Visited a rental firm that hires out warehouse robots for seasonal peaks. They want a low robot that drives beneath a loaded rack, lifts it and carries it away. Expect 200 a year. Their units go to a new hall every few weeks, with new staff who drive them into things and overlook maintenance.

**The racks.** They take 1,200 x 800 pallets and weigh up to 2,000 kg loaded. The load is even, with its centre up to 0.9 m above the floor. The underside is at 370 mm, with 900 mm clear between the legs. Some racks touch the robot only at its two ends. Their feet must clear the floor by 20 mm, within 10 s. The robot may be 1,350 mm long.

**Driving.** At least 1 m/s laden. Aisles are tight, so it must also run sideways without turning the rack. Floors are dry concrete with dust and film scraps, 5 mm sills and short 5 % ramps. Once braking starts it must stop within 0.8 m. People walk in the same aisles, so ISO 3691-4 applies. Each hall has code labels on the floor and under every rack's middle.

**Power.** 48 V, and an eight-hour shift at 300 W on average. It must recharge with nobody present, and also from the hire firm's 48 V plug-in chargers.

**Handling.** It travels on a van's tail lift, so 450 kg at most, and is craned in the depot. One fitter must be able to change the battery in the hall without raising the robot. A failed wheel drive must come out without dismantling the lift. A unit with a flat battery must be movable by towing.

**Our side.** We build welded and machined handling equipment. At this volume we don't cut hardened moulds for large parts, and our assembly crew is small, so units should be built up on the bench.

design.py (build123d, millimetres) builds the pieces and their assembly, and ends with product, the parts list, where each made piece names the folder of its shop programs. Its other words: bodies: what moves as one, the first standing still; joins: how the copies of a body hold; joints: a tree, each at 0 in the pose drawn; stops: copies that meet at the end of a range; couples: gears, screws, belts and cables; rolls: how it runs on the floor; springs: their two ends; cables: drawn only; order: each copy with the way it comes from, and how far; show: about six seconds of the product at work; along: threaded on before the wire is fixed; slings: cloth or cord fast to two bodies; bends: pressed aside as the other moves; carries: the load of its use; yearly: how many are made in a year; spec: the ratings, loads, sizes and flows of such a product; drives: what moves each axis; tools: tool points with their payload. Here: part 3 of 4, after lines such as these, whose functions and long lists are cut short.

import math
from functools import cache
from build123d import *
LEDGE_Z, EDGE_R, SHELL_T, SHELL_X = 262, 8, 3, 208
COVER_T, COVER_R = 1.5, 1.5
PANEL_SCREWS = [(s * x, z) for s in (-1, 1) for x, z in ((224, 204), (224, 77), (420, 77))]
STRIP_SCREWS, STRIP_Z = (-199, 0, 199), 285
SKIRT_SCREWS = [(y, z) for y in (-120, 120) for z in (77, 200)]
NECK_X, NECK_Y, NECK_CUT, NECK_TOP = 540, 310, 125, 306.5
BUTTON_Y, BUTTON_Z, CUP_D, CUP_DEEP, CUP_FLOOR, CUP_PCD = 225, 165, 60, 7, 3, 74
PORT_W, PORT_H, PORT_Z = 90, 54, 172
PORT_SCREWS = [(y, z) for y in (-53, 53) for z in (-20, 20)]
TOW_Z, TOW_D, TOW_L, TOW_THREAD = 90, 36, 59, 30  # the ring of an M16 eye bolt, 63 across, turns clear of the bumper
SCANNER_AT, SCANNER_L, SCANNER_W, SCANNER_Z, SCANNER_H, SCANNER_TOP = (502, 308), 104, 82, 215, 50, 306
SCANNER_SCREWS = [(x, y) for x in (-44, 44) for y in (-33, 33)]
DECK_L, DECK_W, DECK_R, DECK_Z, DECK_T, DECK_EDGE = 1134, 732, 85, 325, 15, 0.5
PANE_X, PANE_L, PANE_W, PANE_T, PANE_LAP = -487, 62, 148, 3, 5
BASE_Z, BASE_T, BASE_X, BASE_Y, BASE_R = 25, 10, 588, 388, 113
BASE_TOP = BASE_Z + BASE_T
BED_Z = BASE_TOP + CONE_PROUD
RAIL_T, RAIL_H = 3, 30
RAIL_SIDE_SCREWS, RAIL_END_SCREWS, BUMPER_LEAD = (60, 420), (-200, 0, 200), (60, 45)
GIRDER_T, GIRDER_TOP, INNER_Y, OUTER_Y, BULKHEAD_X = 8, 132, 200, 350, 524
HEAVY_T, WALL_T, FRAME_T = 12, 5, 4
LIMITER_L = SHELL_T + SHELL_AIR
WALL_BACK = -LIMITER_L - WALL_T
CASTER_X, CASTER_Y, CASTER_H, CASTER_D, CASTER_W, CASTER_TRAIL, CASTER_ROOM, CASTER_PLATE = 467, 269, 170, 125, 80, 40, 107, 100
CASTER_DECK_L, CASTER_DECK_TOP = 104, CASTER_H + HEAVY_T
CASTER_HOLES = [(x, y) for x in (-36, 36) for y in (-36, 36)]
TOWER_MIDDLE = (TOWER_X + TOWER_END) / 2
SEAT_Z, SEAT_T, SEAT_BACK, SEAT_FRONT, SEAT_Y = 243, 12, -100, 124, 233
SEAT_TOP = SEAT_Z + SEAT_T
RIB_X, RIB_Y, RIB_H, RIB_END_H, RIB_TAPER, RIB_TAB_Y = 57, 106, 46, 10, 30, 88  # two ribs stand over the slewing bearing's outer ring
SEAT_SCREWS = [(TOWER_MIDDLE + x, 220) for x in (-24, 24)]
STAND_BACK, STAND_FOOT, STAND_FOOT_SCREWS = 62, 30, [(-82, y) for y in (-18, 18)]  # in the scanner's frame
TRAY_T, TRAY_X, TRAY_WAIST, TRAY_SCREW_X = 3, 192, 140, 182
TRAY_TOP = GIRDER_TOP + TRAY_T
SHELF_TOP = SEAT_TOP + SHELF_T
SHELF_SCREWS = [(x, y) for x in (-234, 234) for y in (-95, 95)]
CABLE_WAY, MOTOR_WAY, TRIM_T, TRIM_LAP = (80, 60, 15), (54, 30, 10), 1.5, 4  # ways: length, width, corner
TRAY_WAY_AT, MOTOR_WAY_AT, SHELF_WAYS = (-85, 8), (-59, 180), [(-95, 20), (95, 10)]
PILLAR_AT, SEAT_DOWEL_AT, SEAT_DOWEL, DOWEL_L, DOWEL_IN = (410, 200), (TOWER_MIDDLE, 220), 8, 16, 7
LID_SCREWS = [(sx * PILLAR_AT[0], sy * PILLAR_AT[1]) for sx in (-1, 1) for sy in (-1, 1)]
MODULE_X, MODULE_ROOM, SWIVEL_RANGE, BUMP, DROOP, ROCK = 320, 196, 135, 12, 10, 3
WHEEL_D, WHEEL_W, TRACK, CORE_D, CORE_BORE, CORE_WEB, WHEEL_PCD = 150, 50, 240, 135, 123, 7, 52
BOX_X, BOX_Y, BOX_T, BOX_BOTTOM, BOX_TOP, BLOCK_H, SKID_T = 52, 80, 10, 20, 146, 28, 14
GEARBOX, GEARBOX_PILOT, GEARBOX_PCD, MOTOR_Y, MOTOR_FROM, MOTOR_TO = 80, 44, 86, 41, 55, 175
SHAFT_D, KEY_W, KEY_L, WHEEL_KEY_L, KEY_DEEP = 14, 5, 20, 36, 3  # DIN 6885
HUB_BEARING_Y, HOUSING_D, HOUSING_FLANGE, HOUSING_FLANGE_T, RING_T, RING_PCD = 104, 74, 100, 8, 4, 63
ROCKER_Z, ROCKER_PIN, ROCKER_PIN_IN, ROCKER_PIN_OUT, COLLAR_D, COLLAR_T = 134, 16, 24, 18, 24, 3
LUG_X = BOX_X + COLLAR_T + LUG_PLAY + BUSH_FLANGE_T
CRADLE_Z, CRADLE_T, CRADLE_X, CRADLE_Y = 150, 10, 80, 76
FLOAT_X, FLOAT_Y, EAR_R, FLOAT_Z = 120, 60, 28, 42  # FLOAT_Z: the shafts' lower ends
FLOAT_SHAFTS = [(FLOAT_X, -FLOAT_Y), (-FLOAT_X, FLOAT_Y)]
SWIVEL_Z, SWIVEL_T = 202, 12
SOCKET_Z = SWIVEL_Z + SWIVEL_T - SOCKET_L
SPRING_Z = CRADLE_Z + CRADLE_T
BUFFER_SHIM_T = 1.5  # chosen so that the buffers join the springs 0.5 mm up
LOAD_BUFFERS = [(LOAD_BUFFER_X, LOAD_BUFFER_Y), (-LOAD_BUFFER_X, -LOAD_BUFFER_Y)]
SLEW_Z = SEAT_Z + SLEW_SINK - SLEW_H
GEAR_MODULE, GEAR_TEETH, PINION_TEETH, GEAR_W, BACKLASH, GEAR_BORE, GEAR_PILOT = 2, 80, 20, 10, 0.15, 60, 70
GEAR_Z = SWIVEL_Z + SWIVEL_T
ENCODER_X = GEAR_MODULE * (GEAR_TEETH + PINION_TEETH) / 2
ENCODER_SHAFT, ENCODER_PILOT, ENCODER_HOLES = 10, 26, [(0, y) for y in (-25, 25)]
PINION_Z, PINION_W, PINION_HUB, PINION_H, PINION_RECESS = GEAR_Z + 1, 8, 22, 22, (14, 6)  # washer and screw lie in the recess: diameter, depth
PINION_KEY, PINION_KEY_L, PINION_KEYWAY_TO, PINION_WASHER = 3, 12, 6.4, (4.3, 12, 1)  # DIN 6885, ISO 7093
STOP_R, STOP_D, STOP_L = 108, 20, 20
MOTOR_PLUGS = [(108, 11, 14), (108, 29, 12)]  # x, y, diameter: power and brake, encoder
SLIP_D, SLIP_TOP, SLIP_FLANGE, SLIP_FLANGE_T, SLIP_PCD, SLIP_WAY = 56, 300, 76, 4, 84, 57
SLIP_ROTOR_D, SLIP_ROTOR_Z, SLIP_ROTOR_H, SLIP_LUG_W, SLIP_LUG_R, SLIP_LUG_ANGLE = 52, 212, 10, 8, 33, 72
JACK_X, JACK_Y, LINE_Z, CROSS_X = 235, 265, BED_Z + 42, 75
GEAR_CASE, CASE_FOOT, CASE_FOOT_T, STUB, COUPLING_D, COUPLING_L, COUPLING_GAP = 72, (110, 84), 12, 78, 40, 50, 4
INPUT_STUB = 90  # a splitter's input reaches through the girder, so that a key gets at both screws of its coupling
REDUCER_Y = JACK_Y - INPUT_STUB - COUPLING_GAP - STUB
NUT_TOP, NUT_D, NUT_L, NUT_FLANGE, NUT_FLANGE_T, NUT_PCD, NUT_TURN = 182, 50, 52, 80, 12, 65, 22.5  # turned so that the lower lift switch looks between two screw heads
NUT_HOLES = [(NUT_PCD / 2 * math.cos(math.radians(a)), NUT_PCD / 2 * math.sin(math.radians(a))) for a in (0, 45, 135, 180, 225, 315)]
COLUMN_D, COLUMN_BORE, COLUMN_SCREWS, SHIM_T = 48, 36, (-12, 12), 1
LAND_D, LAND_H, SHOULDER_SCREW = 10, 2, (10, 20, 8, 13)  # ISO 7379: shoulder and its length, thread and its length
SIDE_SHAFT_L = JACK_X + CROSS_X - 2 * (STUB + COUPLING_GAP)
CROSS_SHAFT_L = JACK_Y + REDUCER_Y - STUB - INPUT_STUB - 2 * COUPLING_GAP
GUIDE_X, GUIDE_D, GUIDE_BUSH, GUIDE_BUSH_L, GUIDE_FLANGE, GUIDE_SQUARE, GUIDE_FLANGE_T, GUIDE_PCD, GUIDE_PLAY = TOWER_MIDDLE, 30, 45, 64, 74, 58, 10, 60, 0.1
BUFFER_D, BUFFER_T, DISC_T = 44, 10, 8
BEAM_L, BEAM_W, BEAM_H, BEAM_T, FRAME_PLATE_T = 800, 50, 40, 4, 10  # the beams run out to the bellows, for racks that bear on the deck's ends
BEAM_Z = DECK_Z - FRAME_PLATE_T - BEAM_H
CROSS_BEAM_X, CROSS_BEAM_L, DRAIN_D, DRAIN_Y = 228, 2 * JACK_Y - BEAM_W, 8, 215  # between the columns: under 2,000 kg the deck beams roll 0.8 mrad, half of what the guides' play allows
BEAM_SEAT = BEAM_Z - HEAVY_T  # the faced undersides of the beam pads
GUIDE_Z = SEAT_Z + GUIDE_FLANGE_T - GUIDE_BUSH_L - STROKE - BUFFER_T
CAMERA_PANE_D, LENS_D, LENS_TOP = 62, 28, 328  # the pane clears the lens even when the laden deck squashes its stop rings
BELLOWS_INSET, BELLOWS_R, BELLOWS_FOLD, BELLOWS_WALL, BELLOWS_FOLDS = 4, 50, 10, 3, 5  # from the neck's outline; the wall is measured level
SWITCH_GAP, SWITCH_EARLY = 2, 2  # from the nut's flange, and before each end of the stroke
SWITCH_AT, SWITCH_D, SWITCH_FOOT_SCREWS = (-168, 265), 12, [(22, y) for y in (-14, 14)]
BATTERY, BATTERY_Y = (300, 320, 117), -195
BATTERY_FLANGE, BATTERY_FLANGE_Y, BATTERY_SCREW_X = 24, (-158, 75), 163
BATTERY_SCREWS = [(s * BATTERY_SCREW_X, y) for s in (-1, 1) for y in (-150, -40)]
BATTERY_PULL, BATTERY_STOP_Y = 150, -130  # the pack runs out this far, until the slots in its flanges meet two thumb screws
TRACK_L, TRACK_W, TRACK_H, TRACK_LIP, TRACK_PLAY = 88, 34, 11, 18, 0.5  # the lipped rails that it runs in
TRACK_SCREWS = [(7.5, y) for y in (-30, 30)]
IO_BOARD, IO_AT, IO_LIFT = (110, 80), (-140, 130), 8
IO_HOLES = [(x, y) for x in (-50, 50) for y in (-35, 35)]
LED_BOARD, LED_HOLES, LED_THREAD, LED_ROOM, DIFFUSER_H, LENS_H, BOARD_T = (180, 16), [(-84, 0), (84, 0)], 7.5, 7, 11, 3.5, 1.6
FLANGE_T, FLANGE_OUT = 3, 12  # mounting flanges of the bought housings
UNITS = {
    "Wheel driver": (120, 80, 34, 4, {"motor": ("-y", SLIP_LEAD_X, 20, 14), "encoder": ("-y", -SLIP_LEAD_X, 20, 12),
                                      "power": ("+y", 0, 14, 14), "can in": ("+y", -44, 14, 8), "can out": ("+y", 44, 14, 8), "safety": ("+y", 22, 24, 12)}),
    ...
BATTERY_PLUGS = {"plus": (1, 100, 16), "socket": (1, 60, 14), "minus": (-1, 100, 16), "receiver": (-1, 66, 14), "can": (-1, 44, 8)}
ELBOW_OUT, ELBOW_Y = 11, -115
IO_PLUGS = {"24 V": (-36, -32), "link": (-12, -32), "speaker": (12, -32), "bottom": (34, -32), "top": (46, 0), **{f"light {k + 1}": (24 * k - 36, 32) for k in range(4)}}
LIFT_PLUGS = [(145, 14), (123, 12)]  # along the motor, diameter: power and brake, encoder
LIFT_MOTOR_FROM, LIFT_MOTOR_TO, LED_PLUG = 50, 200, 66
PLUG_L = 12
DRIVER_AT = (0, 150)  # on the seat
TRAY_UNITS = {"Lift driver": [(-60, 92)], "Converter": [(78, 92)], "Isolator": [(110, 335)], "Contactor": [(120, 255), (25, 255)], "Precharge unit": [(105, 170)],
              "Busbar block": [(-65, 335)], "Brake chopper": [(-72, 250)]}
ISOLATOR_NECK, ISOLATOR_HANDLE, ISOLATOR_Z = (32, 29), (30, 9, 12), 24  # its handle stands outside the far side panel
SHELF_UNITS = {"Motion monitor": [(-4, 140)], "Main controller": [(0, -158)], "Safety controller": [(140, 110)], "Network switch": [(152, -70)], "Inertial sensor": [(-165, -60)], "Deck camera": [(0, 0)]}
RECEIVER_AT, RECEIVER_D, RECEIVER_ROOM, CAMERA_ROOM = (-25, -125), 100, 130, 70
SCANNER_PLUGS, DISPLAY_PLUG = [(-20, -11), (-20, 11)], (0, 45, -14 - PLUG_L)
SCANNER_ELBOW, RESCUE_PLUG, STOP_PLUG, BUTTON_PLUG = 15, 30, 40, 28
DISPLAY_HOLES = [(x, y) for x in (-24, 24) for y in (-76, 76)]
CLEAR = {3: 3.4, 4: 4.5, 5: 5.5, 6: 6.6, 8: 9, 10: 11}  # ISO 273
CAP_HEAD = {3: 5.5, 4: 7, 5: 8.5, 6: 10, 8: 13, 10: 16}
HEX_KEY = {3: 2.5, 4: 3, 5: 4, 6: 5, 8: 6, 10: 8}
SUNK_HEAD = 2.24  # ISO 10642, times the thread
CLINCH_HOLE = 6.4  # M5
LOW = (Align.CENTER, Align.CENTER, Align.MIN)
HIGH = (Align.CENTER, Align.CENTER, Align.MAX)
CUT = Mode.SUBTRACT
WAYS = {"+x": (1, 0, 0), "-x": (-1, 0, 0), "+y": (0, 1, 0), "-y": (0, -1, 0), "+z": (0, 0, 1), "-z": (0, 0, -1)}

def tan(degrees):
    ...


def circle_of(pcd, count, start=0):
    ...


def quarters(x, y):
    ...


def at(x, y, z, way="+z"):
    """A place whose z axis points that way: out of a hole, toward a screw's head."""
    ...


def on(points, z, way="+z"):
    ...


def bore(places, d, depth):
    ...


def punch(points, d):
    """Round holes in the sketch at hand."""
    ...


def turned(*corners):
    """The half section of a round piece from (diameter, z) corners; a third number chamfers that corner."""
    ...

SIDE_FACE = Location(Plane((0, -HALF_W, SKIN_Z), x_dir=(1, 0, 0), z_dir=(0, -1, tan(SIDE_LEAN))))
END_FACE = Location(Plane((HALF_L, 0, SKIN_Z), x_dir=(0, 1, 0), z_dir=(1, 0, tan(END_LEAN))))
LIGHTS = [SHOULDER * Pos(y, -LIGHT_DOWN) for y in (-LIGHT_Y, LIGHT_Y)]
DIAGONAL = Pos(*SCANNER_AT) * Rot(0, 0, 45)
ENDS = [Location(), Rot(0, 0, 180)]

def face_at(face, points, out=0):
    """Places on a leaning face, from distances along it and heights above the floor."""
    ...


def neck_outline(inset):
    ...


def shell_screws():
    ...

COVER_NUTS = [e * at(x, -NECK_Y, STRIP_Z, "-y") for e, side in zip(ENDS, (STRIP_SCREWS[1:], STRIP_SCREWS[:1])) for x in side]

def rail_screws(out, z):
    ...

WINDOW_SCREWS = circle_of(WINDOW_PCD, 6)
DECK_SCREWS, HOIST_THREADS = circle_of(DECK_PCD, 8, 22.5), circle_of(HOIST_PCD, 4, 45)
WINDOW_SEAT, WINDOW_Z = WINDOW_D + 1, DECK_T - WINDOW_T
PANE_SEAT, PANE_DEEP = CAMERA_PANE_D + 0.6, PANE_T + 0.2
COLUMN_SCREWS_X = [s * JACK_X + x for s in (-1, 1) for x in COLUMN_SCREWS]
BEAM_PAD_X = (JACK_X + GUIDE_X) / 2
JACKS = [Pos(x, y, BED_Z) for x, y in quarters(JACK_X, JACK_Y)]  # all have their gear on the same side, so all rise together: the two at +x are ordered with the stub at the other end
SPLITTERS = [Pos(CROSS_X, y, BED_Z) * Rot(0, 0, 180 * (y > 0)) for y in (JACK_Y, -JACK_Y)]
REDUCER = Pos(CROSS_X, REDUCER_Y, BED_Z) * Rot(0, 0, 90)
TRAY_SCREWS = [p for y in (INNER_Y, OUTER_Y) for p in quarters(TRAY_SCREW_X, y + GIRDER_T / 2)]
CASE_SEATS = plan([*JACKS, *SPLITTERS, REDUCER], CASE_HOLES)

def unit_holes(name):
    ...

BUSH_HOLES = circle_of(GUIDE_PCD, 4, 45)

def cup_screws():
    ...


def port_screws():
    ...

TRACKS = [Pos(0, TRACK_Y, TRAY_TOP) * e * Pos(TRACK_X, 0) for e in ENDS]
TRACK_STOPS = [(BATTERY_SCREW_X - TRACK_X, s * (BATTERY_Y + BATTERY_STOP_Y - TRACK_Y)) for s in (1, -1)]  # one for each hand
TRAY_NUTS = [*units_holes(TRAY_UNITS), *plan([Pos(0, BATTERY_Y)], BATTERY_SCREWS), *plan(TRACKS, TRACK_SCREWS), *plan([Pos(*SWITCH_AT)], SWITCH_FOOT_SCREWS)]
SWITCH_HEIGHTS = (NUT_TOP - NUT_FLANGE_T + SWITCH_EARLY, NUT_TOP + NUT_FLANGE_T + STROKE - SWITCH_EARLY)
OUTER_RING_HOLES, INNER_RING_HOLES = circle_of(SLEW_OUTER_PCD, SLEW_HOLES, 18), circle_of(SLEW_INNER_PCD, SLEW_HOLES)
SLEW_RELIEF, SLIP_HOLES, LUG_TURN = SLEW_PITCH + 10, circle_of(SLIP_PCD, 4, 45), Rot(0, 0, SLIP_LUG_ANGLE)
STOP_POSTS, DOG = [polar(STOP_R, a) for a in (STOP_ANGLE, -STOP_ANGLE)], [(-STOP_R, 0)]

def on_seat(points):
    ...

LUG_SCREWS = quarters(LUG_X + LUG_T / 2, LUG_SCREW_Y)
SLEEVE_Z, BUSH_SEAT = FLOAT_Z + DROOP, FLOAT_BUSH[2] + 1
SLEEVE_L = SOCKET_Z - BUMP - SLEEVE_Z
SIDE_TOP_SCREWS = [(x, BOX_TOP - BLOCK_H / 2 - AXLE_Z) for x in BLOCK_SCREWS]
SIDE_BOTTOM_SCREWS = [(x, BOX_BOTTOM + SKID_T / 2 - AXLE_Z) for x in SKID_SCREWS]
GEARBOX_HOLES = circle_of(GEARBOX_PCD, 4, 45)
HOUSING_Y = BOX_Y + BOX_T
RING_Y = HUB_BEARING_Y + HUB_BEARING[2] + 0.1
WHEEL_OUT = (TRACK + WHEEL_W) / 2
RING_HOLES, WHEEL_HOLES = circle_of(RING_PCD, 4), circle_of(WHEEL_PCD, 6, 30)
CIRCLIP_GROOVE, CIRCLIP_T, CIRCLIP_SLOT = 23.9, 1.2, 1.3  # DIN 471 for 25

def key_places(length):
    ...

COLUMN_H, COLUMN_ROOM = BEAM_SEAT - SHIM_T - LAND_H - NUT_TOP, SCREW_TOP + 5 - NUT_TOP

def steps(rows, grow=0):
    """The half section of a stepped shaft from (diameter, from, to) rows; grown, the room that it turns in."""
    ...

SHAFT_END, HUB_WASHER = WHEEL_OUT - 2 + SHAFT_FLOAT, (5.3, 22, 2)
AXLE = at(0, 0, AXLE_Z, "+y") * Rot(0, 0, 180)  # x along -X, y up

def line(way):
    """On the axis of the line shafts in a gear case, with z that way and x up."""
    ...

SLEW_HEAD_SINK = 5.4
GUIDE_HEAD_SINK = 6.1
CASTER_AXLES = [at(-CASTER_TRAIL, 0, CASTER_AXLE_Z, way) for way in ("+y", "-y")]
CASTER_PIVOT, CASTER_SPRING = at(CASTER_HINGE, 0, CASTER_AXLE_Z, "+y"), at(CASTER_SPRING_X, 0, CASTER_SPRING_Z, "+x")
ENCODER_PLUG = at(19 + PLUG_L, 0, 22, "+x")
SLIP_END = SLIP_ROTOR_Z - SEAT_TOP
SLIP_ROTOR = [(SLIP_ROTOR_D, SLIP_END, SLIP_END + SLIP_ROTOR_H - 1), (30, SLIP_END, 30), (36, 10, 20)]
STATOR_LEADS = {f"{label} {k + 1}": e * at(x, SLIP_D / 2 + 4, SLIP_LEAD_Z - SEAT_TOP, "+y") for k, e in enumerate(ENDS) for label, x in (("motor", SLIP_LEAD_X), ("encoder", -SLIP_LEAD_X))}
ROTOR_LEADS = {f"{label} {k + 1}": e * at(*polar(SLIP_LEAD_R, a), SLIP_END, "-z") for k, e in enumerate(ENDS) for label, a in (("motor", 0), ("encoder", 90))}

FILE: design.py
@cache
def make_slip_rotor():
    with BuildPart() as rotor:
        revolve(steps(SLIP_ROTOR), Axis.Z)
        with Locations(Pos(0, 0, SLIP_END) * LUG_TURN):  # the lug has play in its keyway, so that the ring's bearings take no side load
            Box(SLIP_LUG_R - 1, SLIP_LUG_W - 0.4, SLIP_ROTOR_H - 1, align=(Align.MIN, Align.CENTER, Align.MIN))
    return rotor.part


# ======== Bought: electrics ========
def socket(name, label):
    """The end of a plug on a housing, with z along its cable."""
    length, width, height, _, sockets = UNITS[name]
    way, u, v, _ = sockets[label]
    x, y, z = WAYS[way]
    spot = (u, v, height + PLUG_L) if z else (x * (length / 2 + PLUG_L), u, v) if x else (u, y * (width / 2 + PLUG_L), v)
    return at(*spot, way)


@cache
def make_unit(name):
    length, width, height, screw, sockets = UNITS[name]
    with BuildPart() as unit:
        with BuildSketch():
            RectangleRounded(length + 2 * FLANGE_OUT, width, 3)
            punch(unit_holes(name), CLEAR[screw])
        extrude(amount=FLANGE_T)
        with BuildSketch():
            RectangleRounded(length, width, 4)
        extrude(amount=height)
        chamfer(unit.edges().group_by(Axis.Z)[-1], 1.5)
        if name in ("Wheel driver", "Main controller"):  # cooling fins
            with Locations((0, 0, height)):
                with GridLocations(0, 10, 1, 6):
                    Box(length - 16, 5, 8, mode=CUT)
        if "camera" in name:
            Cylinder(LENS_D / 2, LENS_TOP - SHELF_TOP if name == "Deck camera" else height + 12, align=LOW)  # the deck camera's lens looks out from just under the slot
        if name == "Charge receiver":
            Cylinder(RECEIVER_D / 2, BASE_T - 2, align=HIGH)
        if name == "Radio":  # aerial
            with Locations((0, -10)):
                Cylinder(4.5, 70, align=LOW)
        if name == "Isolator":  # neck and handle, with a hole for a padlock
            with Locations(at(0, width / 2, ISOLATOR_Z, "+y")):
                Cylinder(ISOLATOR_NECK[0] / 2, ISOLATOR_NECK[1], align=LOW)
            with Locations(at(0, width / 2 + ISOLATOR_NECK[1], ISOLATOR_Z, "+y")):
                Box(*ISOLATOR_HANDLE, align=LOW)
            bore([at(8, width / 2 + ISOLATOR_NECK[1] + ISOLATOR_HANDLE[2] / 2, height)], 7, height)
        if name == "Busbar block":  # its fuses face the far side panel
            with Locations(at(0, width / 2, height / 2, "+y")):
                with GridLocations(20, 0, 6, 1):
                    Box(8, 22, 10, align=LOW)
        if name == "Speaker":
            bore([at(0, -width / 2, height / 2, "-y")], 18, 3)
        for label, (*_, d) in sockets.items():
            with Locations(socket(name, label)):
                Cylinder(d / 2, PLUG_L + 2, align=HIGH)
    return unit.part


def battery_plug(label):
    side, z, _ = BATTERY_PLUGS[label]
    return at(side * (BATTERY[0] / 2 + ELBOW_OUT), ELBOW_Y + 2 * PLUG_L, z, "+y")


@cache
def make_battery():
    length, width, height = BATTERY
    with BuildPart() as pack:
        Box(length, width, height, align=LOW)
        fillet(pack.edges().filter_by(Axis.Y).group_by(Axis.Z)[-1], 4)
        with BuildSketch():
            with Locations((0, sum(BATTERY_FLANGE_Y) / 2)):
                RectangleRounded(length + 2 * BATTERY_FLANGE, BATTERY_FLANGE_Y[1] - BATTERY_FLANGE_Y[0], 6)
            punch(BATTERY_SCREWS, CLEAR[5])
            with Locations(*[(s * BATTERY_SCREW_X, BATTERY_STOP_Y + BATTERY_PULL / 2) for s in (-1, 1)]):
                SlotCenterToCenter(BATTERY_PULL, CLEAR[5], rotation=90, mode=CUT)
        extrude(amount=FLANGE_T)
        with BuildSketch(Plane.XY.offset(height / 2)):  # handles
            with Locations((-70, -width / 2), (70, -width / 2)):
                RectangleRounded(100, 52, 12)
                RectangleRounded(84, 36, 5, mode=CUT)
        extrude(amount=5, both=True)
        for label, (side, z, d) in BATTERY_PLUGS.items():
            with Locations((side * (length / 2 + ELBOW_OUT), ELBOW_Y, z)):
                Box(2 * ELBOW_OUT, 2 * PLUG_L, d + 4)
            with Locations(battery_plug(label)):
                Cylinder(d / 2, PLUG_L, align=HIGH)
    return pack.part


PORT_DEEP = 28


@cache
def make_port(plugs):
    with BuildPart() as port:
        with BuildSketch():
            RectangleRounded(PORT_W + 26, PORT_H + 10, 4)
        extrude(amount=-PORT_DEEP)
        with BuildSketch():
            RectangleRounded(PORT_W, PORT_H, 3)
        extrude(amount=6 - PORT_DEEP, mode=CUT)
        with Locations((0, 0, 6 - PORT_DEEP)):  # shrouded contacts
            with GridLocations(22, 0, 3, 1):
                Box(20, 18, 12, align=LOW)
                Cylinder(4, 12, align=LOW, mode=CUT)
        with Locations(*[(k * RESCUE_PLUG, 0, -PORT_DEEP) for k in range(plugs)]):
            Cylinder(7, PLUG_L, align=HIGH)
        bore(on(PORT_SCREWS, 0), 3, 9)
    return port.part


@cache
def make_display():
    with BuildPart() as display:
        with BuildSketch():
            RectangleRounded(PANE_L, PANE_W + 16, 3)
            punch(DISPLAY_HOLES, 3)
        extrude(amount=5)
        Box(PANE_L - 6, PANE_W - 14, 14, align=HIGH)
        with Locations((0, 0, 5)):
            Box(PANE_L - 12, PANE_W - 24, 1, mode=CUT)
        with Locations(DISPLAY_PLUG):
            Cylinder(4, PLUG_L, align=LOW)
    return display.part


STOP_DEEP, BUTTON_DEEP, SWITCH_L = 47, 34, 50


@cache
def make_stop_body():
    with BuildPart() as body:
        revolve(turned((0, -13), (22, -13), (22, 0), (29.5, 0), (29.5, 11, 1), (18.3, 11), (18.3, 5), (0, 5)), Axis.Z)
    return body.part


@cache
def make_stop_head():
    with BuildPart() as head:
        revolve(turned((0, 10.2), (18, 10.2), (18, 20), (30, 20), (30, 27), (40, 30), (40, 39), (0, 39)), Axis.Z)
        fillet(head.edges().group_by(Axis.Z)[-1], 4)
    return head.part


@cache
def make_stop_nut():
    with BuildPart() as nut:
        with BuildSketch(Plane.XY.offset(-2)):
            Circle(14.5)
            punch(circle_of(29, 12), 2.9)
            Circle(11, mode=CUT)
        extrude(amount=-6)
    return nut.part


@cache
def make_stop_contacts():
    with BuildPart() as contacts:
        with Locations((0, 0, -13)):
            Box(29.5, 29.5, 6, align=HIGH)
            with GridLocations(10, 0, 2, 1):
                Box(9.7, 38, STOP_DEEP - 13, align=HIGH)
    return contacts.part


@cache
def make_push_button():
    with BuildPart() as button:
        revolve(turned((0, -BUTTON_DEEP), (19, -BUTTON_DEEP), (19, -16), (22, -16), (22, 0), (30, 0), (30, 24, 1.5), (23, 24), (23, 22), (22, 22), (22, 27, 1), (0, 27)), Axis.Z)
    return button.part


@cache
def make_lift_switch():
    with BuildPart() as switch:
        revolve(turned((0, 0), (SWITCH_D, 0, 0.5), (SWITCH_D, SWITCH_L - 6), (8, SWITCH_L - 6), (8, SWITCH_L), (0, SWITCH_L)), Axis.Z)
    return switch.part


# ======== Bought: guards ========
@cache
def make_bellows():
    """It follows the whole neck, so that no ledge is left under the sinking deck for a hand to lie on."""
    pitch = (DECK_Z - NECK_TOP) / (2 * BELLOWS_FOLDS)
    with BuildPart() as bellows:
        for inset, mode in ((BELLOWS_INSET, Mode.ADD), (BELLOWS_INSET + BELLOWS_WALL, CUT)):
            for k in range(2 * BELLOWS_FOLDS + 1):
                inward = inset + BELLOWS_FOLD * (k % 2)
                with BuildSketch(Plane.XY.offset(k * pitch)) as ring:
                    Polygon(*neck_outline(inward), align=None)
                    fillet(ring.vertices(), BELLOWS_R - inward)
            loft(ruled=True, mode=mode)
    return bellows.part


@cache
def make_edge_trim(length, width, r):
    with BuildPart() as trim:
        with BuildSketch(Plane.XY.offset(-TRIM_T)):
            RectangleRounded(length + 2 * TRIM_LAP, width + 2 * TRIM_LAP, r + TRIM_LAP)
            RectangleRounded(length - 2 * TRIM_T, width - 2 * TRIM_T, r - TRIM_T, mode=CUT)
        extrude(amount=TRAY_T + 2 * TRIM_T)
        with BuildSketch():
            Rectangle(2 * length, 2 * width)
            RectangleRounded(length, width, r, mode=CUT)
        extrude(amount=TRAY_T, mode=CUT)
    return trim.part


# ======== Bought: fasteners ========
def hexagon(across, depth, z):
    with BuildPart() as key:
        with BuildSketch(Plane.XY.offset(z)):
            RegularPolygon(across / 2, 6, major_radius=False)
        extrude(amount=-depth)
    return key.part


@cache
def make_screw(standard, d, length):
    tip = [(0, -length), (d, -length, 0.1 * d)]
    if standard == "ISO4762":
        head, top, key = [(d, 0), (CAP_HEAD[d], 0), (CAP_HEAD[d], d, 0.08 * d), (0, d)], d, HEX_KEY[d]
    elif standard == "ISO7380":
        head, top, key = [(d, 0), (1.9 * d, 0), (1.9 * d, 0.08 * d), (1.65 * d, 0.28 * d), (1.25 * d, 0.45 * d), (0.8 * d, 0.55 * d), (0, 0.55 * d)], 0.55 * d, HEX_KEY[d] - 1
    else:
        head, top, key = [(d, -0.62 * d), (SUNK_HEAD * d, 0), (0, 0)], 0, 0.62 * d
    with BuildPart() as screw:
        revolve(turned(*tip, *head), Axis.Z)
        add(hexagon(key, 0.4 * d, top), mode=CUT)
    return screw.part


@cache
def make_shoulder_screw():
    shoulder, length, d, thread = SHOULDER_SCREW
    with BuildPart() as screw:
        revolve(turned((0, -thread), (d, -thread, 0.8), (d, -2.8), (6, -2.8), (6, 0), (shoulder, 0), (shoulder, length), (16, length), (16, length + 7, 0.8), (0, length + 7)), Axis.Z)
        add(hexagon(5, 4, length + 7), mode=CUT)
    return screw.part


@cache
def make_nut(d, across, height):
    with BuildPart() as nut:
        add(hexagon(across, height, height))
        Cylinder(d / 2, height, align=LOW, mode=CUT)
    return nut.part


@cache
def make_standoff(d, across, length, stud):
    with BuildPart() as post:
        add(hexagon(across, length, length))
        Cylinder(d / 2, stud, align=HIGH)
        bore([at(0, 0, length)], d, min(2 * d, length - 2))
    return post.part


@cache
def make_clinch_nut():
    with BuildPart() as nut:
        revolve(turned((5, -0.9), (CLINCH_HOLE, -0.9), (CLINCH_HOLE, 0), (8.7, 0), (8.7, 2), (5, 2)), Axis.Z)
    return nut.part

@cache
def make_ring(d, outside, t):
    with BuildPart() as ring:
        revolve(turned((d, 0), (outside, 0), (outside, t), (d, t)), Axis.Z)
    return ring.part


@cache
def make_dowel(d, length):
    with BuildPart() as pin:
        revolve(turned((0, 0), (d, 0, d / 10), (d, length, d / 10), (0, length)), Axis.Z)
    return pin.part


@cache
def make_key():
    with BuildPart() as key:
        with BuildSketch():
            SlotOverall(KEY_L, KEY_W)
        extrude(amount=KEY_W)
    return key.part


@cache
def make_circlip():
    r = CIRCLIP_GROOVE / 2
    with BuildPart() as ring:
        with BuildSketch():
            with Locations((0, 0.6)):
                Circle(r + 2.4)
            with Locations((0, -r - 1.5)):
                Rectangle(12.2, 5.5)
            Circle(r, mode=CUT)
            Rectangle(4.2, 2 * r, align=(Align.CENTER, Align.MAX), mode=CUT)
            punch([(-4.1, -r - 1.8), (4.1, -r - 1.8)], 2)
        extrude(amount=CIRCLIP_T)
    return ring.part


@cache
def make_thumb_screw():
    with BuildPart() as screw:  # DIN 464; its knurl isn't drawn
        revolve(turned((0, -10), (5, -10, 0.5), (5, 0), (10, 0), (10, 7.5), (20, 7.5, 0.5), (20, 11.5, 0.5), (0, 11.5)), Axis.Z)
    return screw.part


# ======== Where the copies stand ========
MODULES = [e * Pos(MODULE_X, 0) for e in ENDS]
AXLES = [m * e * AXLE for m in MODULES for e in ENDS]
CASTERS = [Pos(x, y, CASTER_H) for x, y in quarters(CASTER_X, CASTER_Y)]
UPRIGHT = Rot(90, 0, 0)
PINION_TURN = Rot(0, 0, 180 / PINION_TEETH)  # a gap faces the gear's tooth
FREE_CORNERS = [e * Pos(CASTER_X, -CASTER_Y, CASTER_DECK_TOP) for e in ENDS]
GUIDES = quarters(GUIDE_X, JACK_Y)
CUP_BACK = WALL_BACK - CUP_DEEP - CUP_FLOOR
LINE_REACH, INPUT_REACH = STUB + COUPLING_GAP / 2, INPUT_STUB + COUPLING_GAP / 2


def each(frames, places):
    return [frame * place for frame in frames for place in places]


def along(x, y, way):
    return Pos(x, y, BED_Z) * line(way)


def button_places(y, out):
    return each(ENDS, face_at(END_FACE, [(y, BUTTON_Z)], CUP_BACK + out))


def unit_screws(names):
    return [p for name in names for p in each(PLACES[name], on(unit_holes(name), FLANGE_T))]


PLACES = {
    "Base plate": [Pos(0, 0, BASE_Z)],
    "Inner girder": each(ENDS, [Pos(0, -INNER_Y) * UPRIGHT]),
    "Outer girder": each(ENDS, [Pos(0, -OUTER_Y) * UPRIGHT]),
    "Bulkhead": each(ENDS, [at(BULKHEAD_X, 0, 0, "+x")]),
    "Caster deck": [Pos(0, 0, CASTER_H + HEAVY_T / 2) * Rot(*r) for r in ((0, 0, 0), (180, 0, 0), (0, 180, 0), (0, 0, 180))],
    "Seat pad": [Pos(x, 0, SEAT_Z - HEAVY_T) * Rot(0, 0, 180 * (y < 0)) for x, y in quarters(TOWER_MIDDLE, 1)],
    "Seat dowel": on(quarters(*SEAT_DOWEL_AT), SEAT_Z - DOWEL_IN),
    "Side frame": each(ENDS, face_at(SIDE_FACE, [(0, 0)], WALL_BACK)),
    "End panel": each(ENDS, face_at(END_FACE, [(0, 0)], WALL_BACK)),
    "Towing boss": each(ENDS, [at(BULKHEAD_X + GIRDER_T, 0, TOW_Z, "+x")]),
    "Caster plate": CASTERS,
    "Caster fork": CASTERS,
    "Caster arm": CASTERS,
    **{name: each(CASTERS, [CASTER_SPRING]) for name in ("Caster spring", "Caster buffer")},
    "Caster wheels": each(CASTERS, CASTER_AXLES),
    "Case washer": on(CASE_SEATS, BASE_TOP),
    "Jack housing": JACKS,
    "Jack input": [jack * line("-x" if jack.position.X > 0 else "+x") for jack in JACKS],
    "Ball screw": JACKS,
    "Ball nut": each(on(quarters(JACK_X, JACK_Y), NUT_TOP), [Rot(0, 0, NUT_TURN)]),
    "Splitter housing": SPLITTERS,
    "Splitter input": each(SPLITTERS, [line("+y")]),
    "Splitter output": each(SPLITTERS, [line("+x")]),
    "Lift reducer": [REDUCER],
    "Lift motor": [REDUCER],
    "Lift output": [REDUCER * line("+x")],
    "Side shaft": [along((CROSS_X - JACK_X) / 2, y, "+x") for y in (JACK_Y, -JACK_Y)],
    "Cross shaft": [along(CROSS_X, (REDUCER_Y - LINE_REACH + INPUT_REACH - JACK_Y) / 2, "+y")],
    "Coupling": [*[along(x, y, "+x") for y in (JACK_Y, -JACK_Y) for x in (JACK_X - LINE_REACH, CROSS_X - LINE_REACH, LINE_REACH - JACK_X)],
                 *[along(CROSS_X, y, "+y") for y in (JACK_Y - INPUT_REACH, REDUCER_Y - LINE_REACH, INPUT_REACH - JACK_Y)]],
    "Lift column": on(quarters(JACK_X, JACK_Y), NUT_TOP),
    "Column shim": on(quarters(JACK_X, JACK_Y), BEAM_SEAT - SHIM_T),
    "Beam screw": on([(x, y) for x in COLUMN_SCREWS_X for y in (JACK_Y, -JACK_Y)], NUT_TOP + COLUMN_H),
    "Guide bush": on(GUIDES, SEAT_Z + GUIDE_FLANGE_T, "-z"),
    "Guide shaft": on(GUIDES, GUIDE_Z),
    "Stop disc": on(GUIDES, GUIDE_Z, "-z") + each(MODULES, on(FLOAT_SHAFTS, FLOAT_Z, "-z")),
    "Stop ring": on(GUIDES, GUIDE_Z) + on(GUIDES, BEAM_SEAT - BUFFER_T),
    "Deck beam": on([(0, JACK_Y), (0, -JACK_Y)], BEAM_Z + BEAM_H / 2),
    "Cross beam": each(ENDS, [Pos(CROSS_BEAM_X, 0, BEAM_Z + BEAM_H / 2) * Rot(0, 0, 90)]),
    "Beam pad": each(ENDS, on([(BEAM_PAD_X, JACK_Y), (BEAM_PAD_X, -JACK_Y)], BEAM_Z)),
    "Frame plate": [Pos(0, 0, DECK_Z - FRAME_PLATE_T)],
    "Deck plate": [Pos(0, 0, DECK_Z)],
    "Camera pane": [Pos(0, 0, DECK_Z + WINDOW_Z - PANE_DEEP)],
    "Round window": [Pos(0, 0, DECK_Z + WINDOW_Z)],
    "Window pane": [Pos(PANE_X, 0, DECK_Z - PANE_T)],
    **{name: [Pos(0, 0, DECK_Z + DECK_T)] for name in ("Middle pad", "End pad", "Window pad")},
    "Module seat": each(MODULES, [Pos(0, 0, SEAT_Z)]),
    "Seat rib": each(MODULES, [at(x, 0, SEAT_TOP, "+x") for x in (-RIB_X, RIB_X)]),
    **{name: each(MODULES, [Pos(0, 0, SEAT_TOP)]) for name in ("Slip ring", "Slip ring rotor")},
    "Stop post": each(MODULES, on(STOP_POSTS, SEAT_Z - STOP_L) + on(DOG, GEAR_Z)),
    "Slewing outer ring": each(MODULES, [Pos(0, 0, SLEW_Z)]),
    "Slewing inner ring": each(MODULES, [Pos(0, 0, SLEW_Z)]),
    "Steering encoder": each(MODULES, [Pos(ENCODER_X, 0, SEAT_TOP)]),
    "Encoder shaft": each(MODULES, [Pos(ENCODER_X, 0, SEAT_TOP) * PINION_TURN]),
    "Encoder pinion": each(MODULES, [Pos(ENCODER_X, 0, PINION_Z) * PINION_TURN]),
    "Pinion washer": each(MODULES, [at(ENCODER_X, 0, PINION_Z + PINION_RECESS[1], "-z")]),
    "Steering gear": each(MODULES, [Pos(0, 0, GEAR_Z) * LUG_TURN]),
    "Swivel plate": each(MODULES, [Pos(0, 0, SWIVEL_Z)]),
    "Float socket": each(MODULES, on(FLOAT_SHAFTS, SOCKET_Z)),
    "Float shaft": each(MODULES, on(FLOAT_SHAFTS, FLOAT_Z)),
    "Float sleeve": each(MODULES, on(FLOAT_SHAFTS, SLEEVE_Z)),
    "Float bush": each(MODULES, on(FLOAT_SHAFTS, SLEEVE_Z + BUSH_SEAT, "-z") + on(FLOAT_SHAFTS, SLEEVE_Z + SLEEVE_L - BUSH_SEAT)),
    "Spring": each(MODULES, on(FLOAT_SHAFTS, SPRING_Z)),
    "Cradle": each(MODULES, [Pos(0, 0, CRADLE_Z)]),
    "Buffer shim": each(MODULES, on(LOAD_BUFFERS, SPRING_Z)),
    **{name: each(MODULES, on(LOAD_BUFFERS, SPRING_Z + BUFFER_SHIM_T)) for name in ("Load buffer", "Load buffer stud")},
    "Rocker lug": each(MODULES, each(ENDS, [at(LUG_X, 0, ROCKER_Z, "+x")])),
    "Rocker bush": each(MODULES, each(ENDS, [at(LUG_X, 0, ROCKER_Z, "-x")])),
    "Rocker pin": each(MODULES, each(ENDS, [at(BOX_X, 0, ROCKER_Z, "+x")])),
    "Top block": each(MODULES, [Pos(0, 0, BOX_TOP - BLOCK_H / 2)]),
    "Skid plate": each(MODULES, [Pos(0, 0, BOX_BOTTOM + SKID_T / 2)]),
    "Box side": each(AXLES, [Pos(0, 0, BOX_Y)]),
    **{name: AXLES for name in ("Wheel gearbox", "Wheel motor", "Wheel output", "Bearing housing", "Wheel hub")},
    "Hub bearing outer ring": each(AXLES, [Pos(0, 0, HUB_BEARING_Y)]),
    "Hub bearing inner ring": each(AXLES, [Pos(0, 0, HUB_BEARING_Y)]),
    "Bearing ring": each(AXLES, [Pos(0, 0, RING_Y)]),
    "Circlip": each(AXLES, [Pos(0, 0, HUB_BEARING_Y - CIRCLIP_T)]),
    "Hub washer": each(AXLES, [Pos(0, 0, SHAFT_END)]),
    "Wheel core": each(AXLES, [Pos(0, 0, TRACK / 2)]),
    "Tyre": each(AXLES, [Pos(0, 0, TRACK / 2)]),
    "Wheel driver": each(MODULES, each(ENDS, [Pos(*DRIVER_AT, SEAT_TOP)])),
    "Cover pillar": each(MODULES, on(on_seat([PILLAR_AT]), SEAT_TOP)),
    "Power tray": [Pos(0, 0, GIRDER_TOP)],
    "Tray nut": on(TRAY_NUTS, GIRDER_TOP, "-z"),
    "Control shelf": [Pos(0, 0, SEAT_TOP)],
    "Edge trim": on([TRAY_WAY_AT], GIRDER_TOP) + on(SHELF_WAYS, SEAT_TOP),
    "Short edge trim": on([MOTOR_WAY_AT], GIRDER_TOP),
    **{name: on(spots, TRAY_TOP) for name, spots in TRAY_UNITS.items()},
    **{name: on(spots, SHELF_TOP) for name, spots in SHELF_UNITS.items()},
    "Floor camera": [at(0, 0, GIRDER_TOP, "-z")],
    "Charge receiver": [Pos(*RECEIVER_AT, BASE_TOP)],
    "Radio": FREE_CORNERS[:1],
    "Speaker": FREE_CORNERS[1:],
    "Battery": [Pos(0, BATTERY_Y, TRAY_TOP)],
    "Battery rail": TRACKS,
    "Battery stop": [rail * Pos(*stop, TRACK_H) for rail, stop in zip(TRACKS, TRACK_STOPS)],
    "IO board": [Pos(*IO_AT, SHELF_TOP + IO_LIFT)],
    "Board standoff": each([Pos(*IO_AT)], on(IO_HOLES, SHELF_TOP)),
    "Switch bracket": [Pos(*SWITCH_AT)],
    "Lift switch": [at(SWITCH_GAP - JACK_X + NUT_FLANGE / 2, JACK_Y, z, "+x") for z in SWITCH_HEIGHTS],
    "Switch nut": [at(SWITCH_AT[0] + x, JACK_Y, z, way) for z in SWITCH_HEIGHTS for x, way in ((0, "-x"), (FRAME_T, "+x"))],
    "Scanner stand": each(ENDS, [DIAGONAL]),
    "Scanner": each(ENDS, [DIAGONAL * Pos(0, 0, SCANNER_Z)]),
    "Button cup": button_places(BUTTON_Y, 0) + button_places(-BUTTON_Y, 0),
    **{name: button_places(BUTTON_Y, CUP_FLOOR) for name in ("Stop button body", "Stop button head", "Stop button contacts")},
    "Stop button nut": button_places(BUTTON_Y, 2),
    "Push button": button_places(-BUTTON_Y, CUP_FLOOR),
    "Push button nut": button_places(-BUTTON_Y, -4),
    "Charge socket": face_at(END_FACE, [(0, PORT_Z)], WALL_BACK),
    "Service port": face_at(ENDS[1] * END_FACE, [(0, PORT_Z)], WALL_BACK),
    **{name: ENDS for name in ("End shell", "Skirt")},
    "Side panel": ENDS[:1],
    "Far side panel": ENDS[1:],
    "Limiter": each(ENDS, [p * Pos(0, 0, -LIMITER_L) for p in shell_screws()]),
    "Diffuser": each(each(ENDS, LIGHTS), [Pos(0, 0, -SHELL_T)]),
    "LED board": each(each(ENDS, LIGHTS), [Pos(0, 0, -SHELL_T - DIFFUSER_H - BOARD_T)]),
    "Inner cover": ENDS[:1],
    "Display cover": ENDS[1:],
    "Clinch nut": each(ENDS, each(COVER_NUTS, [at(0, 0, -COVER_T, "-z")])),
    "Bellows": [Pos(0, 0, NECK_TOP)],
    "Display": [Pos(PANE_X, 0, NECK_TOP)],
    "Bumper rail": each(ENDS, [Pos(0, 0, BASE_Z)]),
    "Safety edge": each(ENDS, [Pos(0, 0, BASE_Z)]),
}
PLACES["Shaft key"] = [shaft * Location(Plane((SHAFT_D / 2 - KEY_DEEP, 0, z), x_dir=(0, 0, 1), z_dir=(1, 0, 0)))
                       for name, length in (("Side shaft", SIDE_SHAFT_L), ("Cross shaft", CROSS_SHAFT_L)) for shaft in PLACES[name] for z in key_places(length)]

# Screws: standard, thread, length, places.
CAP, BUTTON, SUNK = "ISO4762", "ISO7380", "ISO10642"
SCREWS = {
    "Caster screw": (CAP, 10, 25, each(CASTERS, on(CASTER_HOLES, HEAVY_T))),
    "Gear case screw": (CAP, 8, 25, on(CASE_SEATS, BED_Z + CASE_FOOT_T)),
    "Column screw": (CAP, 8, 25, each(PLACES["Ball nut"], on(NUT_HOLES, -NUT_FLANGE_T, "-z"))),
    "Guide screw": (CAP, 10, 30, on(GUIDES, BEAM_Z + BEAM_T)),
    "Bush screw": (CAP, 6, 12, each(PLACES["Guide bush"], on(BUSH_HOLES, GUIDE_HEAD_SINK, "-z"))),
    "Disc screw": (SUNK, 10, 25, each(PLACES["Stop disc"], [Pos(0, 0, DISC_T)])),
    "Deck screw": (SUNK, 8, 20, on(DECK_SCREWS, DECK_Z + WINDOW_Z)),
    "Window screw": (SUNK, 4, 10, on(WINDOW_SCREWS, DECK_Z + DECK_T)),
    "Seat screw": (CAP, 8, 25, each(MODULES, on(on_seat(SEAT_SCREWS), SEAT_TOP))),
    "Outer ring screw": (CAP, 5, 25, each(MODULES, on(OUTER_RING_HOLES, SLEW_Z + SLEW_HEAD_SINK, "-z"))),
    "Inner ring screw": (CAP, 5, 35, each(MODULES, on(INNER_RING_HOLES, SWIVEL_Z, "-z"))),
    "Encoder screw": (CAP, 4, 10, each(PLACES["Steering encoder"], on(ENCODER_HOLES, FLANGE_T))),
    "Pinion screw": (CAP, 4, 10, each(PLACES["Pinion washer"], [Pos(0, 0, PINION_WASHER[2])])),
    "Slip ring screw": (CAP, 4, 12, each(PLACES["Slip ring"], on(SLIP_HOLES, SLIP_FLANGE_T))),
    "Post screw": (SUNK, 8, 25, each(MODULES, on(STOP_POSTS, SEAT_TOP) + on(DOG, SWIVEL_Z, "-z"))),
    "Shaft screw": (CAP, 10, 20, each(MODULES, on(FLOAT_SHAFTS, GEAR_Z))),
    "Lug screw": (CAP, 8, 25, each(MODULES, on(LUG_SCREWS, SPRING_Z))),
    "Block screw": (SUNK, 10, 30, each(AXLES, on(SIDE_TOP_SCREWS, HOUSING_Y))),
    "Skid screw": (SUNK, 5, 20, each(AXLES, on(SIDE_BOTTOM_SCREWS, HOUSING_Y))),
    "Housing screw": (CAP, 6, 30, each(AXLES, on(GEARBOX_HOLES, HOUSING_Y + HOUSING_FLANGE_T))),
    "Ring screw": (SUNK, 4, 10, each(AXLES, on(RING_HOLES, RING_Y + RING_T))),
    "Hub screw": (CAP, 5, 12, each(AXLES, [Pos(0, 0, SHAFT_END + HUB_WASHER[2])])),
    "Wheel screw": (CAP, 6, 14, each(AXLES, on(WHEEL_HOLES, WHEEL_OUT))),
    "Driver screw": (CAP, 4, 10, unit_screws(["Wheel driver"])),
    "Tray screw": (CAP, 4, 10, on(TRAY_SCREWS, TRAY_TOP)),
    "Power screw": (CAP, 5, 8, unit_screws(TRAY_UNITS)),
    "Camera screw": (CAP, 3, 6, unit_screws(["Floor camera"])),
    "Receiver screw": (CAP, 5, 12, unit_screws(["Charge receiver"])),
    "Corner screw": (CAP, 6, 12, unit_screws(["Radio", "Speaker"]) + each(PLACES["Scanner stand"], on(STAND_FOOT_SCREWS, CASTER_DECK_TOP + FRAME_T))),
    "Battery screw": (CAP, 5, 8, each(PLACES["Battery"], on(BATTERY_SCREWS, FLANGE_T))),
    "Battery rail screw": (CAP, 5, 16, each(TRACKS, on(TRACK_SCREWS, TRACK_H))),
    "Bracket screw": (CAP, 5, 10, each(PLACES["Switch bracket"], on(SWITCH_FOOT_SCREWS, TRAY_TOP + FRAME_T))),
    "Shelf screw": (CAP, 5, 12, on(SHELF_SCREWS, SHELF_TOP)),
    "Control screw": (CAP, 3, 6, unit_screws(SHELF_UNITS)),
    "Board screw": (CAP, 3, 6, each(PLACES["IO board"], on(IO_HOLES, BOARD_T))),
    "LED screw": (CAP, 3, 8, each(PLACES["LED board"], on(LED_HOLES, 0, "-z"))),
    "Display screw": (CAP, 3, 6, each(PLACES["Display"], on(DISPLAY_HOLES, -COVER_T, "-z"))),
    "Scanner screw": (CAP, 4, 50, each(PLACES["Scanner"], on(SCANNER_SCREWS, SCANNER_H - 5))),
    "Fitting screw": (SUNK, 3, 10, each(PLACES["End panel"], on(cup_screws() + port_screws(), WALL_T))),
    "Rail screw": (SUNK, 3, 8, each(ENDS, rail_screws(RAIL_T, BASE_Z + BASE_T / 2))),
    "Skirt screw": (BUTTON, 5, 12, each(ENDS, face_at(END_FACE, SKIRT_SCREWS, COVER_T))),
    "Panel screw": (BUTTON, 5, 12, each(ENDS, face_at(SIDE_FACE, PANEL_SCREWS, COVER_T) + [at(x, -NECK_Y - COVER_T, STRIP_Z, "-y") for x in STRIP_SCREWS])),
    "Cover screw": (BUTTON, 6, 10, on(LID_SCREWS, NECK_TOP)),
}
PLACES |= {name: row[3] for name, row in SCREWS.items()}
# Thread lock holds the screws. On covers, near plastics that it would crack, and on the stop discs, which must come off before their shafts do, they have a nylon patch; in acrylic the thread itself grips.
LOCKS = {name: ", thread lock" for name in [*SCREWS, "Beam screw"] if name != "LED screw"}
LOCKS |= {f"{kind} screw": ", nylon patch" for kind in ("Disc", "Window", "Power", "Battery", "Corner", "Control", "Board", "Display", "Scanner", "Fitting", "Skirt", "Panel", "Cover")}


def placed(name, shape):
    return [place * shape for place in PLACES[name]]


def screwed(name):
    return placed(name, make_screw(*SCREWS[name][:3]))


# ======== Cables ========
BEND = 3.3  # radius of every bend, in diameters
POWER, RETURN, LOW_VOLTS, DATA, SAFETY, MOTOR = "orange rubber", "black rubber", "red rubber", "#3a3f8f rubber", "yellow rubber", "black rubber"
# The ends of the leads on what isn't a plain housing, with z along the cable.
LEADS = {
    "Battery": {label: battery_plug(label) for label in BATTERY_PLUGS},
    "IO board": {label: at(x, y, BOARD_T + 7) for label, (x, y) in IO_PLUGS.items()},
    "Wheel motor": {label: at(-x, GEARBOX / 2 + PLUG_L, y, "+y") for label, (x, y, _) in zip(("motor", "encoder"), MOTOR_PLUGS)},
    "Lift motor": {label: at(GEARBOX / 2 + PLUG_L, y, LINE_Z - BED_Z, "+x") for label, (y, _) in zip(("motor", "encoder"), LIFT_PLUGS)},
    "Scanner": {label: at(x, y + math.copysign(PLUG_L / 2, y), PLUG_L / 2 - SCANNER_ELBOW, "+y" if y > 0 else "-y") for label, (x, y) in zip(("network", "safety"), SCANNER_PLUGS)},
    "LED board": {"1": at(LED_PLUG, 0, -6, "-z")},
    "Steering encoder": {"1": ENCODER_PLUG},
    "Slip ring": STATOR_LEADS,
    "Slip ring rotor": ROTOR_LEADS,
    "Display": {"1": at(*DISPLAY_PLUG, "-z")},
    "Stop button contacts": {"1": at(5, 19, -STOP_PLUG, "+y")},
    "Push button": {"1": at(0, 9.5, -BUTTON_PLUG, "+y")},
    "Lift switch": {"1": at(0, 0, SWITCH_L)},
    "Safety edge": {"1": at(BASE_X + RAIL_T, BUMPER_LEAD[0], BUMPER_LEAD[1] - BASE_Z, "-x")},
    "Charge socket": {"1": at(0, 0, -PORT_DEEP - PLUG_L, "-z")},
    "Service port": {label: at(x, 0, -PORT_DEEP - PLUG_L, "-z") for label, x in (("1", 0), ("rescue", RESCUE_PLUG))},
}


def plug(text):
    """The place of a plug such as "Contactor-2 coil"."""
    name, rest = text.split("-")
    k, _, label = rest.partition(" ")
    return PLACES[name][int(k) - 1] * (LEADS[name][label or "1"] if name in LEADS else socket(name, label or "1"))


def bent(d, points):
    """Points and directions along a cable that is bent round its corners."""
    ways = [(b - a).normalized() for a, b in zip(points, points[1:])]
    marks = [(points[0], ways[0])]
    for p, u, v in zip(points[1:], ways, ways[1:]):
        reach = BEND * d * tan(u.get_angle(v) / 2)
        marks += [(p - u * reach, u), (p + v * reach, v)]
    return [*marks, (points[-1], ways[-1])]


def laid(d, finish, marks, bodies=()):
    """Bodies names what carries the first points; the chassis has the rest."""
    marks = [mark for mark, after in zip(marks, marks[1:]) if (mark[0] - after[0]).length > 1] + marks[-1:]
    carriers = [*bodies, *["chassis"] * len(marks)]
    return {"d": d, "finish": finish, "through": [[body, [round(c, 2) for c in p], [round(c, 4) for c in u]] for body, (p, u) in zip(carriers, marks)]}


def cable(d, finish, start, end, *corners):
    return laid(d, finish, bent(d, [plug(start).position, *map(Vector, corners), plug(end).position]))


def module_cables(k):
    """From a wheel motor over the cradle to the slip ring's rotor, which turns with it, and from the stator to the driver. Only the float's travel bends a cable."""
    n, side = k // 2 + 1, k % 2 + 1
    for label, d in (("motor", 8), ("encoder", 5)):
        motor, rotor = [plug(end).position for end in (f"Wheel motor-{k + 1} {label}", f"Slip ring rotor-{n} {label} {side}")]
        marks = bent(d, [motor, *[Vector(p.X, p.Y, SPRING_Z + 17) for p in (motor, rotor)], rotor])
        yield laid(d, MOTOR, marks, [f"rocker {n}", *[f"float {n}"] * 3, *[f"swivel {n}"] * 2])
        ends = f"Slip ring-{n} {label} {side}", f"Wheel driver-{k + 1} {label}"
        yield cable(d, MOTOR, *ends, *[(plug(end) * Pos(0, 0, 18)).position for end in ends])


def lift_cables():
    """From the lift motor up through the power tray."""
    for label, d in (("motor", 8), ("encoder", 5)):
        ends = f"Lift motor-1 {label}", f"Lift driver-1 {label}"
        yield cable(d, MOTOR, *ends, *[(p.X, INNER_Y - 15, p.Z) for p in [plug(end).position for end in ends]])


CABLES = [
    *[c for k in range(4) for c in module_cables(k)], *lift_cables(),
    # 48 V, single cores
    cable(10, POWER, "Battery-1 plus", "Isolator-1 in", (161, -257, 235), (142, -199, 298), (142, -28, 298), (121, 33, 246), (121, 282, 246), (145, 335, 211)),
    cable(10, POWER, "Isolator-1 out", "Contactor-1 in", (115, 335, 255), (183, 335, 255), (183, 265, 255), (132, 265, 207)),
    cable(10, POWER, "Contactor-1 out", "Contactor-2 in", (108, 265, 227), (37, 265, 227)),
    cable(10, POWER, "Contactor-2 out", "Busbar block-1 plus", (13, 265, 207), (49, 265, 243), (49, 316, 243), (21, 343, 243), (-15, 343, 207)),
    cable(10, RETURN, "Busbar block-1 minus", "Battery-1 minus", (-115, 343, 243), (-115, 47, 243), (-115, 22, 267), (-115, -162, 267), (-161, -210, 267), (-161, -242, 235)),
    cable(5, POWER, "Isolator-1 aux 1", "Converter-1 in", (90, 335, 211), (126, 299, 211), (126, 140, 211), (98, 112, 211)),
    cable(5, POWER, "Isolator-1 aux 2", "Precharge unit-1 in", (72, 335, 209), (117, 291, 209), (117, 180, 209)),
    cable(5, POWER, "Precharge unit-1 out", "Busbar block-1 precharge", (93, 180, 204), (29, 244, 204), (29, 279, 204), (-39, 347, 204)),
    cable(5, RETURN, "Converter-1 return", "Busbar block-1 return", (68, 112, 211), (32, 148, 211), (32, 271, 211), (-43, 347, 211), (-59, 347, 195)),
    # 48 V, both poles in each cable
    cable(7, POWER, "Busbar block-1 out 1", "Wheel driver-1 power", (-47, 323, 205), (70, 210, 258), (259, 210, 258), (284, 227, 269), (320, 227, 269)),
    cable(7, POWER, "Busbar block-1 out 2", "Wheel driver-2 power", (-29, 323, 257), (89, 323, 257), (180, 204, 250), (181, -159, 250), (265, -220, 241), (284, -227, 269), (320, -227, 269)),
    cable(7, POWER, "Busbar block-1 out 3", "Wheel driver-3 power", (-101, 323, 206), (-159, 246, 249), (-161, -204, 249), (-239, -204, 249), (-289, -227, 269), (-320, -227, 269)),
    cable(7, POWER, "Busbar block-1 out 4", "Wheel driver-4 power", (-83, 323, 200), (-78, 296, 220), (-218, 197, 220), (-287, 227, 269), (-320, 227, 269)),
    cable(7, POWER, "Busbar block-1 lift", "Lift driver-1 power", (-65, 323, 213), (-30, 92, 213)),
    cable(7, POWER, "Busbar block-1 chopper", "Brake chopper-1", (-89, 347, 211), (-89, 276, 211), (-52, 240, 211)),
    cable(7, POWER, "Charge receiver-1", "Battery-1 receiver", (-55, -95, 125), (-120, -159, 125), (-181, -159, 125), (-181, -234, 201), (-161, -254, 201)),
    cable(8.5, POWER, "Charge socket-1", "Battery-1 socket", (506, 0, 171), (506, -191, 171), (217, -191, 171), (161, -246, 171), (161, -270, 195)),
    # 24 V
    cable(5, LOW_VOLTS, "Converter-1 out 1", "IO board-1 24 V", (46, 72, 247), (18, 42, 247), (-77, 42, 247), (-124, 42, 295), (-176, 98, 295)),
    cable(5, LOW_VOLTS, "Converter-1 out 2", "Main controller-1 7", (62, 72, 195), (62, 36, 230), (77, 20, 230), (77, -20, 270), (16, -84, 270)),
    cable(5, LOW_VOLTS, "Converter-1 out 3", "Safety controller-1 1", (78, 72, 206), (100, 33, 246), (100, 33, 270)),
    cable(5, LOW_VOLTS, "Converter-1 out 4", "Network switch-1 5", (94, 72, 197), (125, -30, 274)),
    cable(5, LOW_VOLTS, "Converter-1 out 5", "Motion monitor-1 24 V", (110, 72, 236), (61, 24, 236), (61, 24, 284), (4, 80, 284)),
    cable(4, LOW_VOLTS, "IO board-1 light 1", "LED board-3", (-176, 162, 289), (-176, 194, 289), (-176, 194, 261), (-302, 194, 261), (-309, 194, 279), (-404, 194, 279), (-552, 76, 226)),
    cable(4, LOW_VOLTS, "IO board-1 light 2", "LED board-4", (-152, 162, 290), (-152, 131, 290), (-186, 69, 261), (-252, -111, 261), (-268, -105, 285), (-378, -105, 285), (-552, -208, 226)),
    cable(4, LOW_VOLTS, "IO board-1 light 3", "LED board-1", (-128, 162, 298), (189, -47, 298), (189, -47, 264), (210, -47, 264), (251, -107, 264), (274, -106, 285), (459, -106, 285), (551, -76, 225)),
    cable(4, LOW_VOLTS, "IO board-1 light 4", "LED board-2", (-104, 162, 299), (144, 163, 299), (175, 218, 266), (227, 212, 211), (530, 212, 210), (557, 208, 233)),
    cable(4, LOW_VOLTS, "IO board-1 speaker", "Speaker-1", (-128, 98, 289), (-141, 124, 289), (-206, 208, 262), (-420, 208, 262), (-467, 219, 222)),
    cable(4, LOW_VOLTS, "IO board-1 bottom", "Lift switch-1", (-106, 98, 289), (-120, 189, 289), (-128, 265, 172)),
    cable(4, LOW_VOLTS, "IO board-1 top", "Lift switch-2", (-94, 130, 290), (-94, 154, 290), (-94, 174, 271), (-117, 198, 271), (-117, 217, 252), (-117, 265, 252)),

    # CAN, RS-485 and Ethernet, with 24 V for the sensors
    cable(5, DATA, "Main controller-1 11", "Wheel driver-2 can out", (80, -86, 270), (113, -86, 270), (113, -110, 270), (214, -212, 261), (242, -209, 247), (262, -221, 250), (276, -218, 269)),
    cable(5, DATA, "Wheel driver-2 can in", "Wheel driver-1 can in", (364, -219, 269), (391, -221, 298), (392, 185, 298), (370, 199, 258), (314, 211, 278), (303, 220, 269), (276, 220, 269)),
    cable(5, DATA, "Main controller-1 1", "Wheel driver-3 can out", (-80, -86, 270), (-114, -86, 286), (-206, -207, 262), (-327, -207, 262), (-339, -220, 269), (-364, -220, 269)),
    cable(5, DATA, "Wheel driver-3 can in", "Wheel driver-4 can in", (-276, -219, 269), (-296, -220, 272), (-387, -197, 300), (-387, 220, 299), (-364, 220, 269)),
    cable(5, DATA, "Main controller-1 5", "Lift driver-1 can in", (-16, -33, 270), (-61, 16, 263), (-90, 92, 190)),
    cable(5, DATA, "Main controller-1 6", "Battery-1 can", (0, -96, 286), (-16, -80, 286), (-32, -80, 270), (-101, -80, 270), (-101, -175, 270), (-137, -211, 270), (-161, -211, 246), (-161, -211, 231), (-161, -262, 179)),
    cable(5, DATA, "Main controller-1 4", "IO board-1 link", (-32, -15, 286), (-32, 5, 267), (-100, 74, 267), (-128, 74, 294), (-152, 98, 294)),
    cable(5, DATA, "Main controller-1 2", "Inertial sensor-1", (-64, -86, 286), (-92, -86, 286), (-117, -108, 286), (-133, -108, 270), (-165, -108, 270)),
    cable(5, DATA, "Main controller-1 3", "Display-1", (-48, -98, 270), (-69, -55, 284), (-123, 46, 239), (-123, 172, 239), (-424, 172, 238), (-487, 45, 252)),
    cable(5, DATA, "Main controller-1 10", "Network switch-1 1", (64, -86, 286), (97, -86, 292), (97, -120, 292), (125, -120, 274)),
    cable(5, DATA, "Main controller-1 8", "Safety controller-1 2", (32, -97, 286), (116, 27, 286)),
    cable(5, DATA, "Network switch-1 8", "Scanner-1 network", (179, -27, 274), (178, -14, 262), (248, 187, 262), (289, 206, 285), (397, 206, 285), (491, 244, 206), (510, 271, 206)),
    cable(5, DATA, "Network switch-1 2", "Scanner-2 network", (143, -151, 274), (88, -232, 256), (-167, -233, 256), (-220, -212, 206), (-505, -213, 206), (-505, -276, 206)),
    cable(5, DATA, "Network switch-1 6", "Deck camera-1", (143, -19, 274), (50, -19, 274), (50, -52, 274), (0, -52, 274)),
    cable(5, DATA, "Network switch-1 7", "Floor camera-1", (161, -13, 274), (102, -13, 274), (-53, -13, 141), (-53, -13, 116), (-25, -52, 116), (0, -52, 116)),
    cable(5, DATA, "Network switch-1 4", "Radio-1", (179, -112, 274), (186, -122, 262), (266, -206, 262), (401, -206, 262), (467, -257, 250)),
    cable(5, DATA, "Network switch-1 3", "Service port-1", (161, -204, 274), (-119, -204, 275), (-147, -212, 275), (-263, -210, 239), (-444, -135, 239), (-520, 0, 171)),
    # The stop circuit
    cable(5, SAFETY, "Safety controller-1 11", "Scanner-1 safety", (164, 165, 270), (179, 171, 262), (287, 209, 262), (420, 209, 262), (433, 311, 206), (470, 311, 206)),
    cable(5, SAFETY, "Safety controller-1 7", "Scanner-2 safety", (100, 170, 270), (55, 170, 290), (55, 96, 290), (30, 96, 290), (-119, -104, 290), (-167, -162, 262), (-260, -205, 265), (-268, -218, 298), (-406, -218, 298), (-432, -311, 206), (-470, -311, 206)),
    cable(5, SAFETY, "Safety controller-1 10", "Stop button contacts-1", (148, 219, 286), (223, 214, 205), (513, 214, 204), (529, 230, 195)),
    cable(5, SAFETY, "Safety controller-1 3", "Stop button contacts-2", (132, 49, 270), (83, 15, 250), (-154, -25, 250), (-154, -72, 241), (-264, -194, 209), (-492, -195, 209), (-529, -230, 197)),
    cable(4, SAFETY, "Safety controller-1 6", "Safety edge-1", (180, 54, 286), (204, 51, 265), (253, 108, 265), (272, 104, 285), (457, 104, 285), (580, 60, 45)),
    cable(4, SAFETY, "Safety controller-1 4", "Safety edge-2", (148, 53, 286), (29, 56, 262), (-258, 190, 262), (-266, 197, 288), (-391, 197, 288), (-514, 102, 233), (-556, 50, 60), (-560, -60, 45)),
    cable(4, SAFETY, "Safety controller-1 8", "Contactor-1 coil", (116, 206, 286), (109, 237, 208), (120, 241, 199)),
    cable(4, SAFETY, "Safety controller-1 9", "Contactor-2 coil", (132, 218, 270), (25, 241, 215)),
